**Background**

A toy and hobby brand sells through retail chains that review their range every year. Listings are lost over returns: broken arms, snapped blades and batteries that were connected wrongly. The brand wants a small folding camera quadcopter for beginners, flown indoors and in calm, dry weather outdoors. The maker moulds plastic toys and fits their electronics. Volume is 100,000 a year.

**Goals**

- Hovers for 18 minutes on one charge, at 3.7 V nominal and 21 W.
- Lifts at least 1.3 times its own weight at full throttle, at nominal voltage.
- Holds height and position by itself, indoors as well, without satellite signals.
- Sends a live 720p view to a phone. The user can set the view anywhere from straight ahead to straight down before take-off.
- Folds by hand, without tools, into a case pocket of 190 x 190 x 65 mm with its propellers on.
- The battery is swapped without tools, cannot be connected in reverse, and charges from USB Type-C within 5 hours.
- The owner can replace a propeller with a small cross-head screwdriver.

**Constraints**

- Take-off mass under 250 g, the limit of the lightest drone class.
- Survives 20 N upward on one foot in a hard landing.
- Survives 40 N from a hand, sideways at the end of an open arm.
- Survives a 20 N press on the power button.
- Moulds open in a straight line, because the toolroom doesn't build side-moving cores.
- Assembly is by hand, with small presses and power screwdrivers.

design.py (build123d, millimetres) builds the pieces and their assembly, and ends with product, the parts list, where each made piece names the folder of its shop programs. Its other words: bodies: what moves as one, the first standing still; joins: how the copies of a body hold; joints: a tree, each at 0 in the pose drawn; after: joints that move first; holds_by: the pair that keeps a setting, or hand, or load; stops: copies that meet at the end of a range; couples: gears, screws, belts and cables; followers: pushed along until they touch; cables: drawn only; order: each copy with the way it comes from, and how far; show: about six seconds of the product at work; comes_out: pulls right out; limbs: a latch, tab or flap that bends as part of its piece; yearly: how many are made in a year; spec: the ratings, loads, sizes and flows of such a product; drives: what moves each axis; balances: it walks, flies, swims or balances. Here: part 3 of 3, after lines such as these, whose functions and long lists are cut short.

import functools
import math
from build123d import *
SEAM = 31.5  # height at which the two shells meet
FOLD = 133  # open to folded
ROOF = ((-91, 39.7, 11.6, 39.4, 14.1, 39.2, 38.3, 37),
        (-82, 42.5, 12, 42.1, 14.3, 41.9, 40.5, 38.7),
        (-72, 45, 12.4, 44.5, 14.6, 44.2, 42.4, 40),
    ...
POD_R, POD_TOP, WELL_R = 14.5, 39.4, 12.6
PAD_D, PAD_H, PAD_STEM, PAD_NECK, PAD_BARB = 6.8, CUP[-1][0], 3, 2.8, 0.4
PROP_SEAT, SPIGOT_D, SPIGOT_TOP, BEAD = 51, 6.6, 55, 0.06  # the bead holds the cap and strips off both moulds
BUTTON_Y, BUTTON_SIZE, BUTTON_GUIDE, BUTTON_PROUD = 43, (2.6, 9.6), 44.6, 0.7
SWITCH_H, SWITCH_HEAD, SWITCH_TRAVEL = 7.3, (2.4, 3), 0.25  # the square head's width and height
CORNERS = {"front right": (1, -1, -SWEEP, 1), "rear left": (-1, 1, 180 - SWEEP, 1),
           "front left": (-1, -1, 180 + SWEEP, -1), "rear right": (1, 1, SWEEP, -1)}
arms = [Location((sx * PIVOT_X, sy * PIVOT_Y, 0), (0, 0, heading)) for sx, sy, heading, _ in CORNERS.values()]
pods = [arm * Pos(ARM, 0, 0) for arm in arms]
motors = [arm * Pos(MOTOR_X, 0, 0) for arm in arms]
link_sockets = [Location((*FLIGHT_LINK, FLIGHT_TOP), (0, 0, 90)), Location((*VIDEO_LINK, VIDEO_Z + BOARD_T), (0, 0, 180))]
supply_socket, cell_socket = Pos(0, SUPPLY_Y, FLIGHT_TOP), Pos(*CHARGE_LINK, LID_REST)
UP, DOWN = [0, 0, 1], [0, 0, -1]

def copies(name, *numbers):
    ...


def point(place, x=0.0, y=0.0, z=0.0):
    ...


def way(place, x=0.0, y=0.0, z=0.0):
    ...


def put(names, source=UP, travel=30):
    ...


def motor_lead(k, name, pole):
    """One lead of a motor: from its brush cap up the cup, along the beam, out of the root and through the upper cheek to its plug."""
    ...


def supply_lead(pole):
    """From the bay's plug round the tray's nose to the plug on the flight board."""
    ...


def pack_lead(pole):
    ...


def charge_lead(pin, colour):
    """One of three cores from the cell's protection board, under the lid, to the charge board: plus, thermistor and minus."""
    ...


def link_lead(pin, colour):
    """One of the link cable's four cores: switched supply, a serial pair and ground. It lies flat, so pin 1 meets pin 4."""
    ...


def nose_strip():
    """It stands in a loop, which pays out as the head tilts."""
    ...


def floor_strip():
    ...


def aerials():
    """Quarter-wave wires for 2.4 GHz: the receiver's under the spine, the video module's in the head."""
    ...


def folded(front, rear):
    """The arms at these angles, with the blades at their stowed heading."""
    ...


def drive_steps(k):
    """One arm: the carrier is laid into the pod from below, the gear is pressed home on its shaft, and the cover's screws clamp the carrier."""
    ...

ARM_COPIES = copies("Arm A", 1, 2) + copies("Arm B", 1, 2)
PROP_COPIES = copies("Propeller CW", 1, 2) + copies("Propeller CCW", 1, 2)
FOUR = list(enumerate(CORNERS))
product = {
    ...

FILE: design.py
    # VBAT: the protected cell, 3.7 V, 5.7 A in hover and 12.8 A at most, through the battery plug, two leads and the supply plug to a 15 A fuse on the flight board.
    # +2V8: regulator on the flight board, 60 mA, for controller, radio, inertial sensor and barometer, and through a high-side switch for the shunts' amplifiers.
    # +3V3: step-down converter on the video board, 550 mA of its 2 A, for the Wi-Fi module, both cameras and the lamps; under 3.4 V in it passes the cell
    #   through, and its loads run down to 3.0 V. It is fed by the link cable from a high-side switch on the flight board.
    # +5V: the battery's USB Type-C socket, 0.5 A, to its charger, which reaches the cell and its thermistor by the three-core lead.
    # Motors: each on VBAT and a low-side MOSFET of 5 A with a flyback diode, by two leads and a keyed plug. The controller reads a 20 milliohm shunt
    #   under each MOSFET through an amplifier, 0.4 V per ampere, holds the current to 3 A, and stops all four once one has stalled for 0.2 s. No brakes or encoders.
    #   Red and white are plus. Seen from the shaft's end, the white and black motors (Arm A) turn counter-clockwise, the red and blue ones (Arm B) clockwise.
    # Cameras: each by its flexible strip to the video board, which sends the flow to the controller over the link cable.
    # Power button: wakes the controller, or has it shut motors, amplifiers and video board and sleep. The remote's stop key shuts the motors.
    # The two aerials end free. A motor comes with its plug on, which passes the slot in the arm's root before the cover is fitted.
    "cables": [
        *(motor_lead(k, name, pole) for k, name in FOUR for pole in (1, -1)),
        *(route(pole) for route in (supply_lead, pack_lead) for pole in (1, -1)),
        *(charge_lead(*core) for core in enumerate(("red", "yellow", "black"))),
        *(link_lead(*core) for core in enumerate(("red", "yellow", "white", "black"))),
        nose_strip(), floor_strip(), *aerials(),
    ],
    # Sockets and switch are reflowed with the boards' other parts, not put on one by one
    "order": [
        {"put": ["Lower shell-1"]},
        put([*copies("Lamp lens", 1, 2), "Floor camera-1", "Battery plug-1"]),
        {"group": "camera", "steps": [{"put": ["Camera half-1"]}, put(["Nose camera-1"], [-1, 0, 0], 12), put(["Camera half-2"], [-1, 0, 0], 12),
                                      put(["Friction ring-1"], [1, 0, 0], 6), put(["Friction ring-2"], [-1, 0, 0], 6)]},
        put(["@camera"]),
        {"group": "video", "steps": [{"put": ["Video board-1"]}, put(["Link socket-2"], UP, 6), put(["Link plug-2"], [0, 1, 0], 6)]},
        put(["@video"]), put(copies("Board screw", 1, 2)),
        put(["Tray-1"]), put(copies("Tray screw", 1, 2, 3, 4)),
        {"group": "flight", "steps": [{"put": ["Flight board-1"]}, put([*copies("Motor socket", 1, 2, 3, 4), "Link socket-1", "Supply socket-1", "Barometer foam-1"], UP, 8),
                                      put(["Switch body-1", "Switch plunger-1"], UP, 8), put(["Power button-1"], UP, 8), put(copies("Board grommet", 1, 2, 3, 4), UP, 6)]},
        put(["@flight"]), put(copies("Flange screw", 1, 2, 3, 4)), put(["Link plug-1"], way(link_sockets[0], y=-1), 4), put(["Supply plug-1"], way(supply_socket, y=-1), 9),
        *(step for k in range(4) for step in (drive_steps(k), put([f"@arm {k + 1}"], UP, 45), put([f"Motor plug-{k + 1}"], UP, 6))),
        put(["Upper shell-1"]),
        put(copies("Body screw", *range(1, 7)), DOWN), put(copies("Pivot screw", 1, 2, 3, 4)),
        put(PROP_COPIES), put(copies("Propeller screw", 1, 2, 3, 4)), put(copies("Propeller cap", 1, 2, 3, 4)),
        {"group": "battery", "steps": [
            {"put": ["Battery case-1"]}, put(["Battery socket-1", "Cell-1"]),
            {"group": "charger", "steps": [{"put": ["Charge board-1"]}, put(["Charge socket-1", "Cell socket-1"], UP, 6), put(["Cell plug-1"], way(cell_socket, y=-1), 6)]},
            put(["@charger"]), put(["Battery lid-1"]), put(copies("Lid screw", 1, 2, 3, 4))]},
        put(["@battery"], [0, 1, 0], 92),
    ],
    "show": [
        {"move": folded(0, 0), "seconds": 0.3},
        *({"move": folded(*angles), "seconds": 0.7} for angles in ((FOLD, 0), (FOLD, FOLD), (FOLD, 0), (0, 0))),
        {"move": {"power button": SWITCH_TRAVEL, "camera tilt": 70}, "seconds": 0.6},
        {"move": {"power button": 0, "camera tilt": 20}, "light": True, "seconds": 0.4},
        {"move": {f"rotor {name}": 1800 for name in CORNERS}, "seconds": 2.8, "steady": True},
    ],
    "spec": {"grams": 170, "volts": 3.7, "watts": 21, "run_hours": 0.3, "loads": [
        {"on": PROP_COPIES[0], "newtons": 0.8, "way": UP, "at": point(pods[0], z=PROP_SEAT)},
        {"on": "Arm cover-1", "newtons": 20, "way": UP, "at": point(motors[0], z=PAD_H)},
        {"on": ARM_COPIES[0], "newtons": 40, "way": way(arms[0], y=-1), "at": point(pods[0], y=POD_R, z=SEAM)},
        {"on": "Power button-1", "newtons": 20, "way": DOWN, "at": [0, BUTTON_Y, ROOF[-2][1]]}]},
}
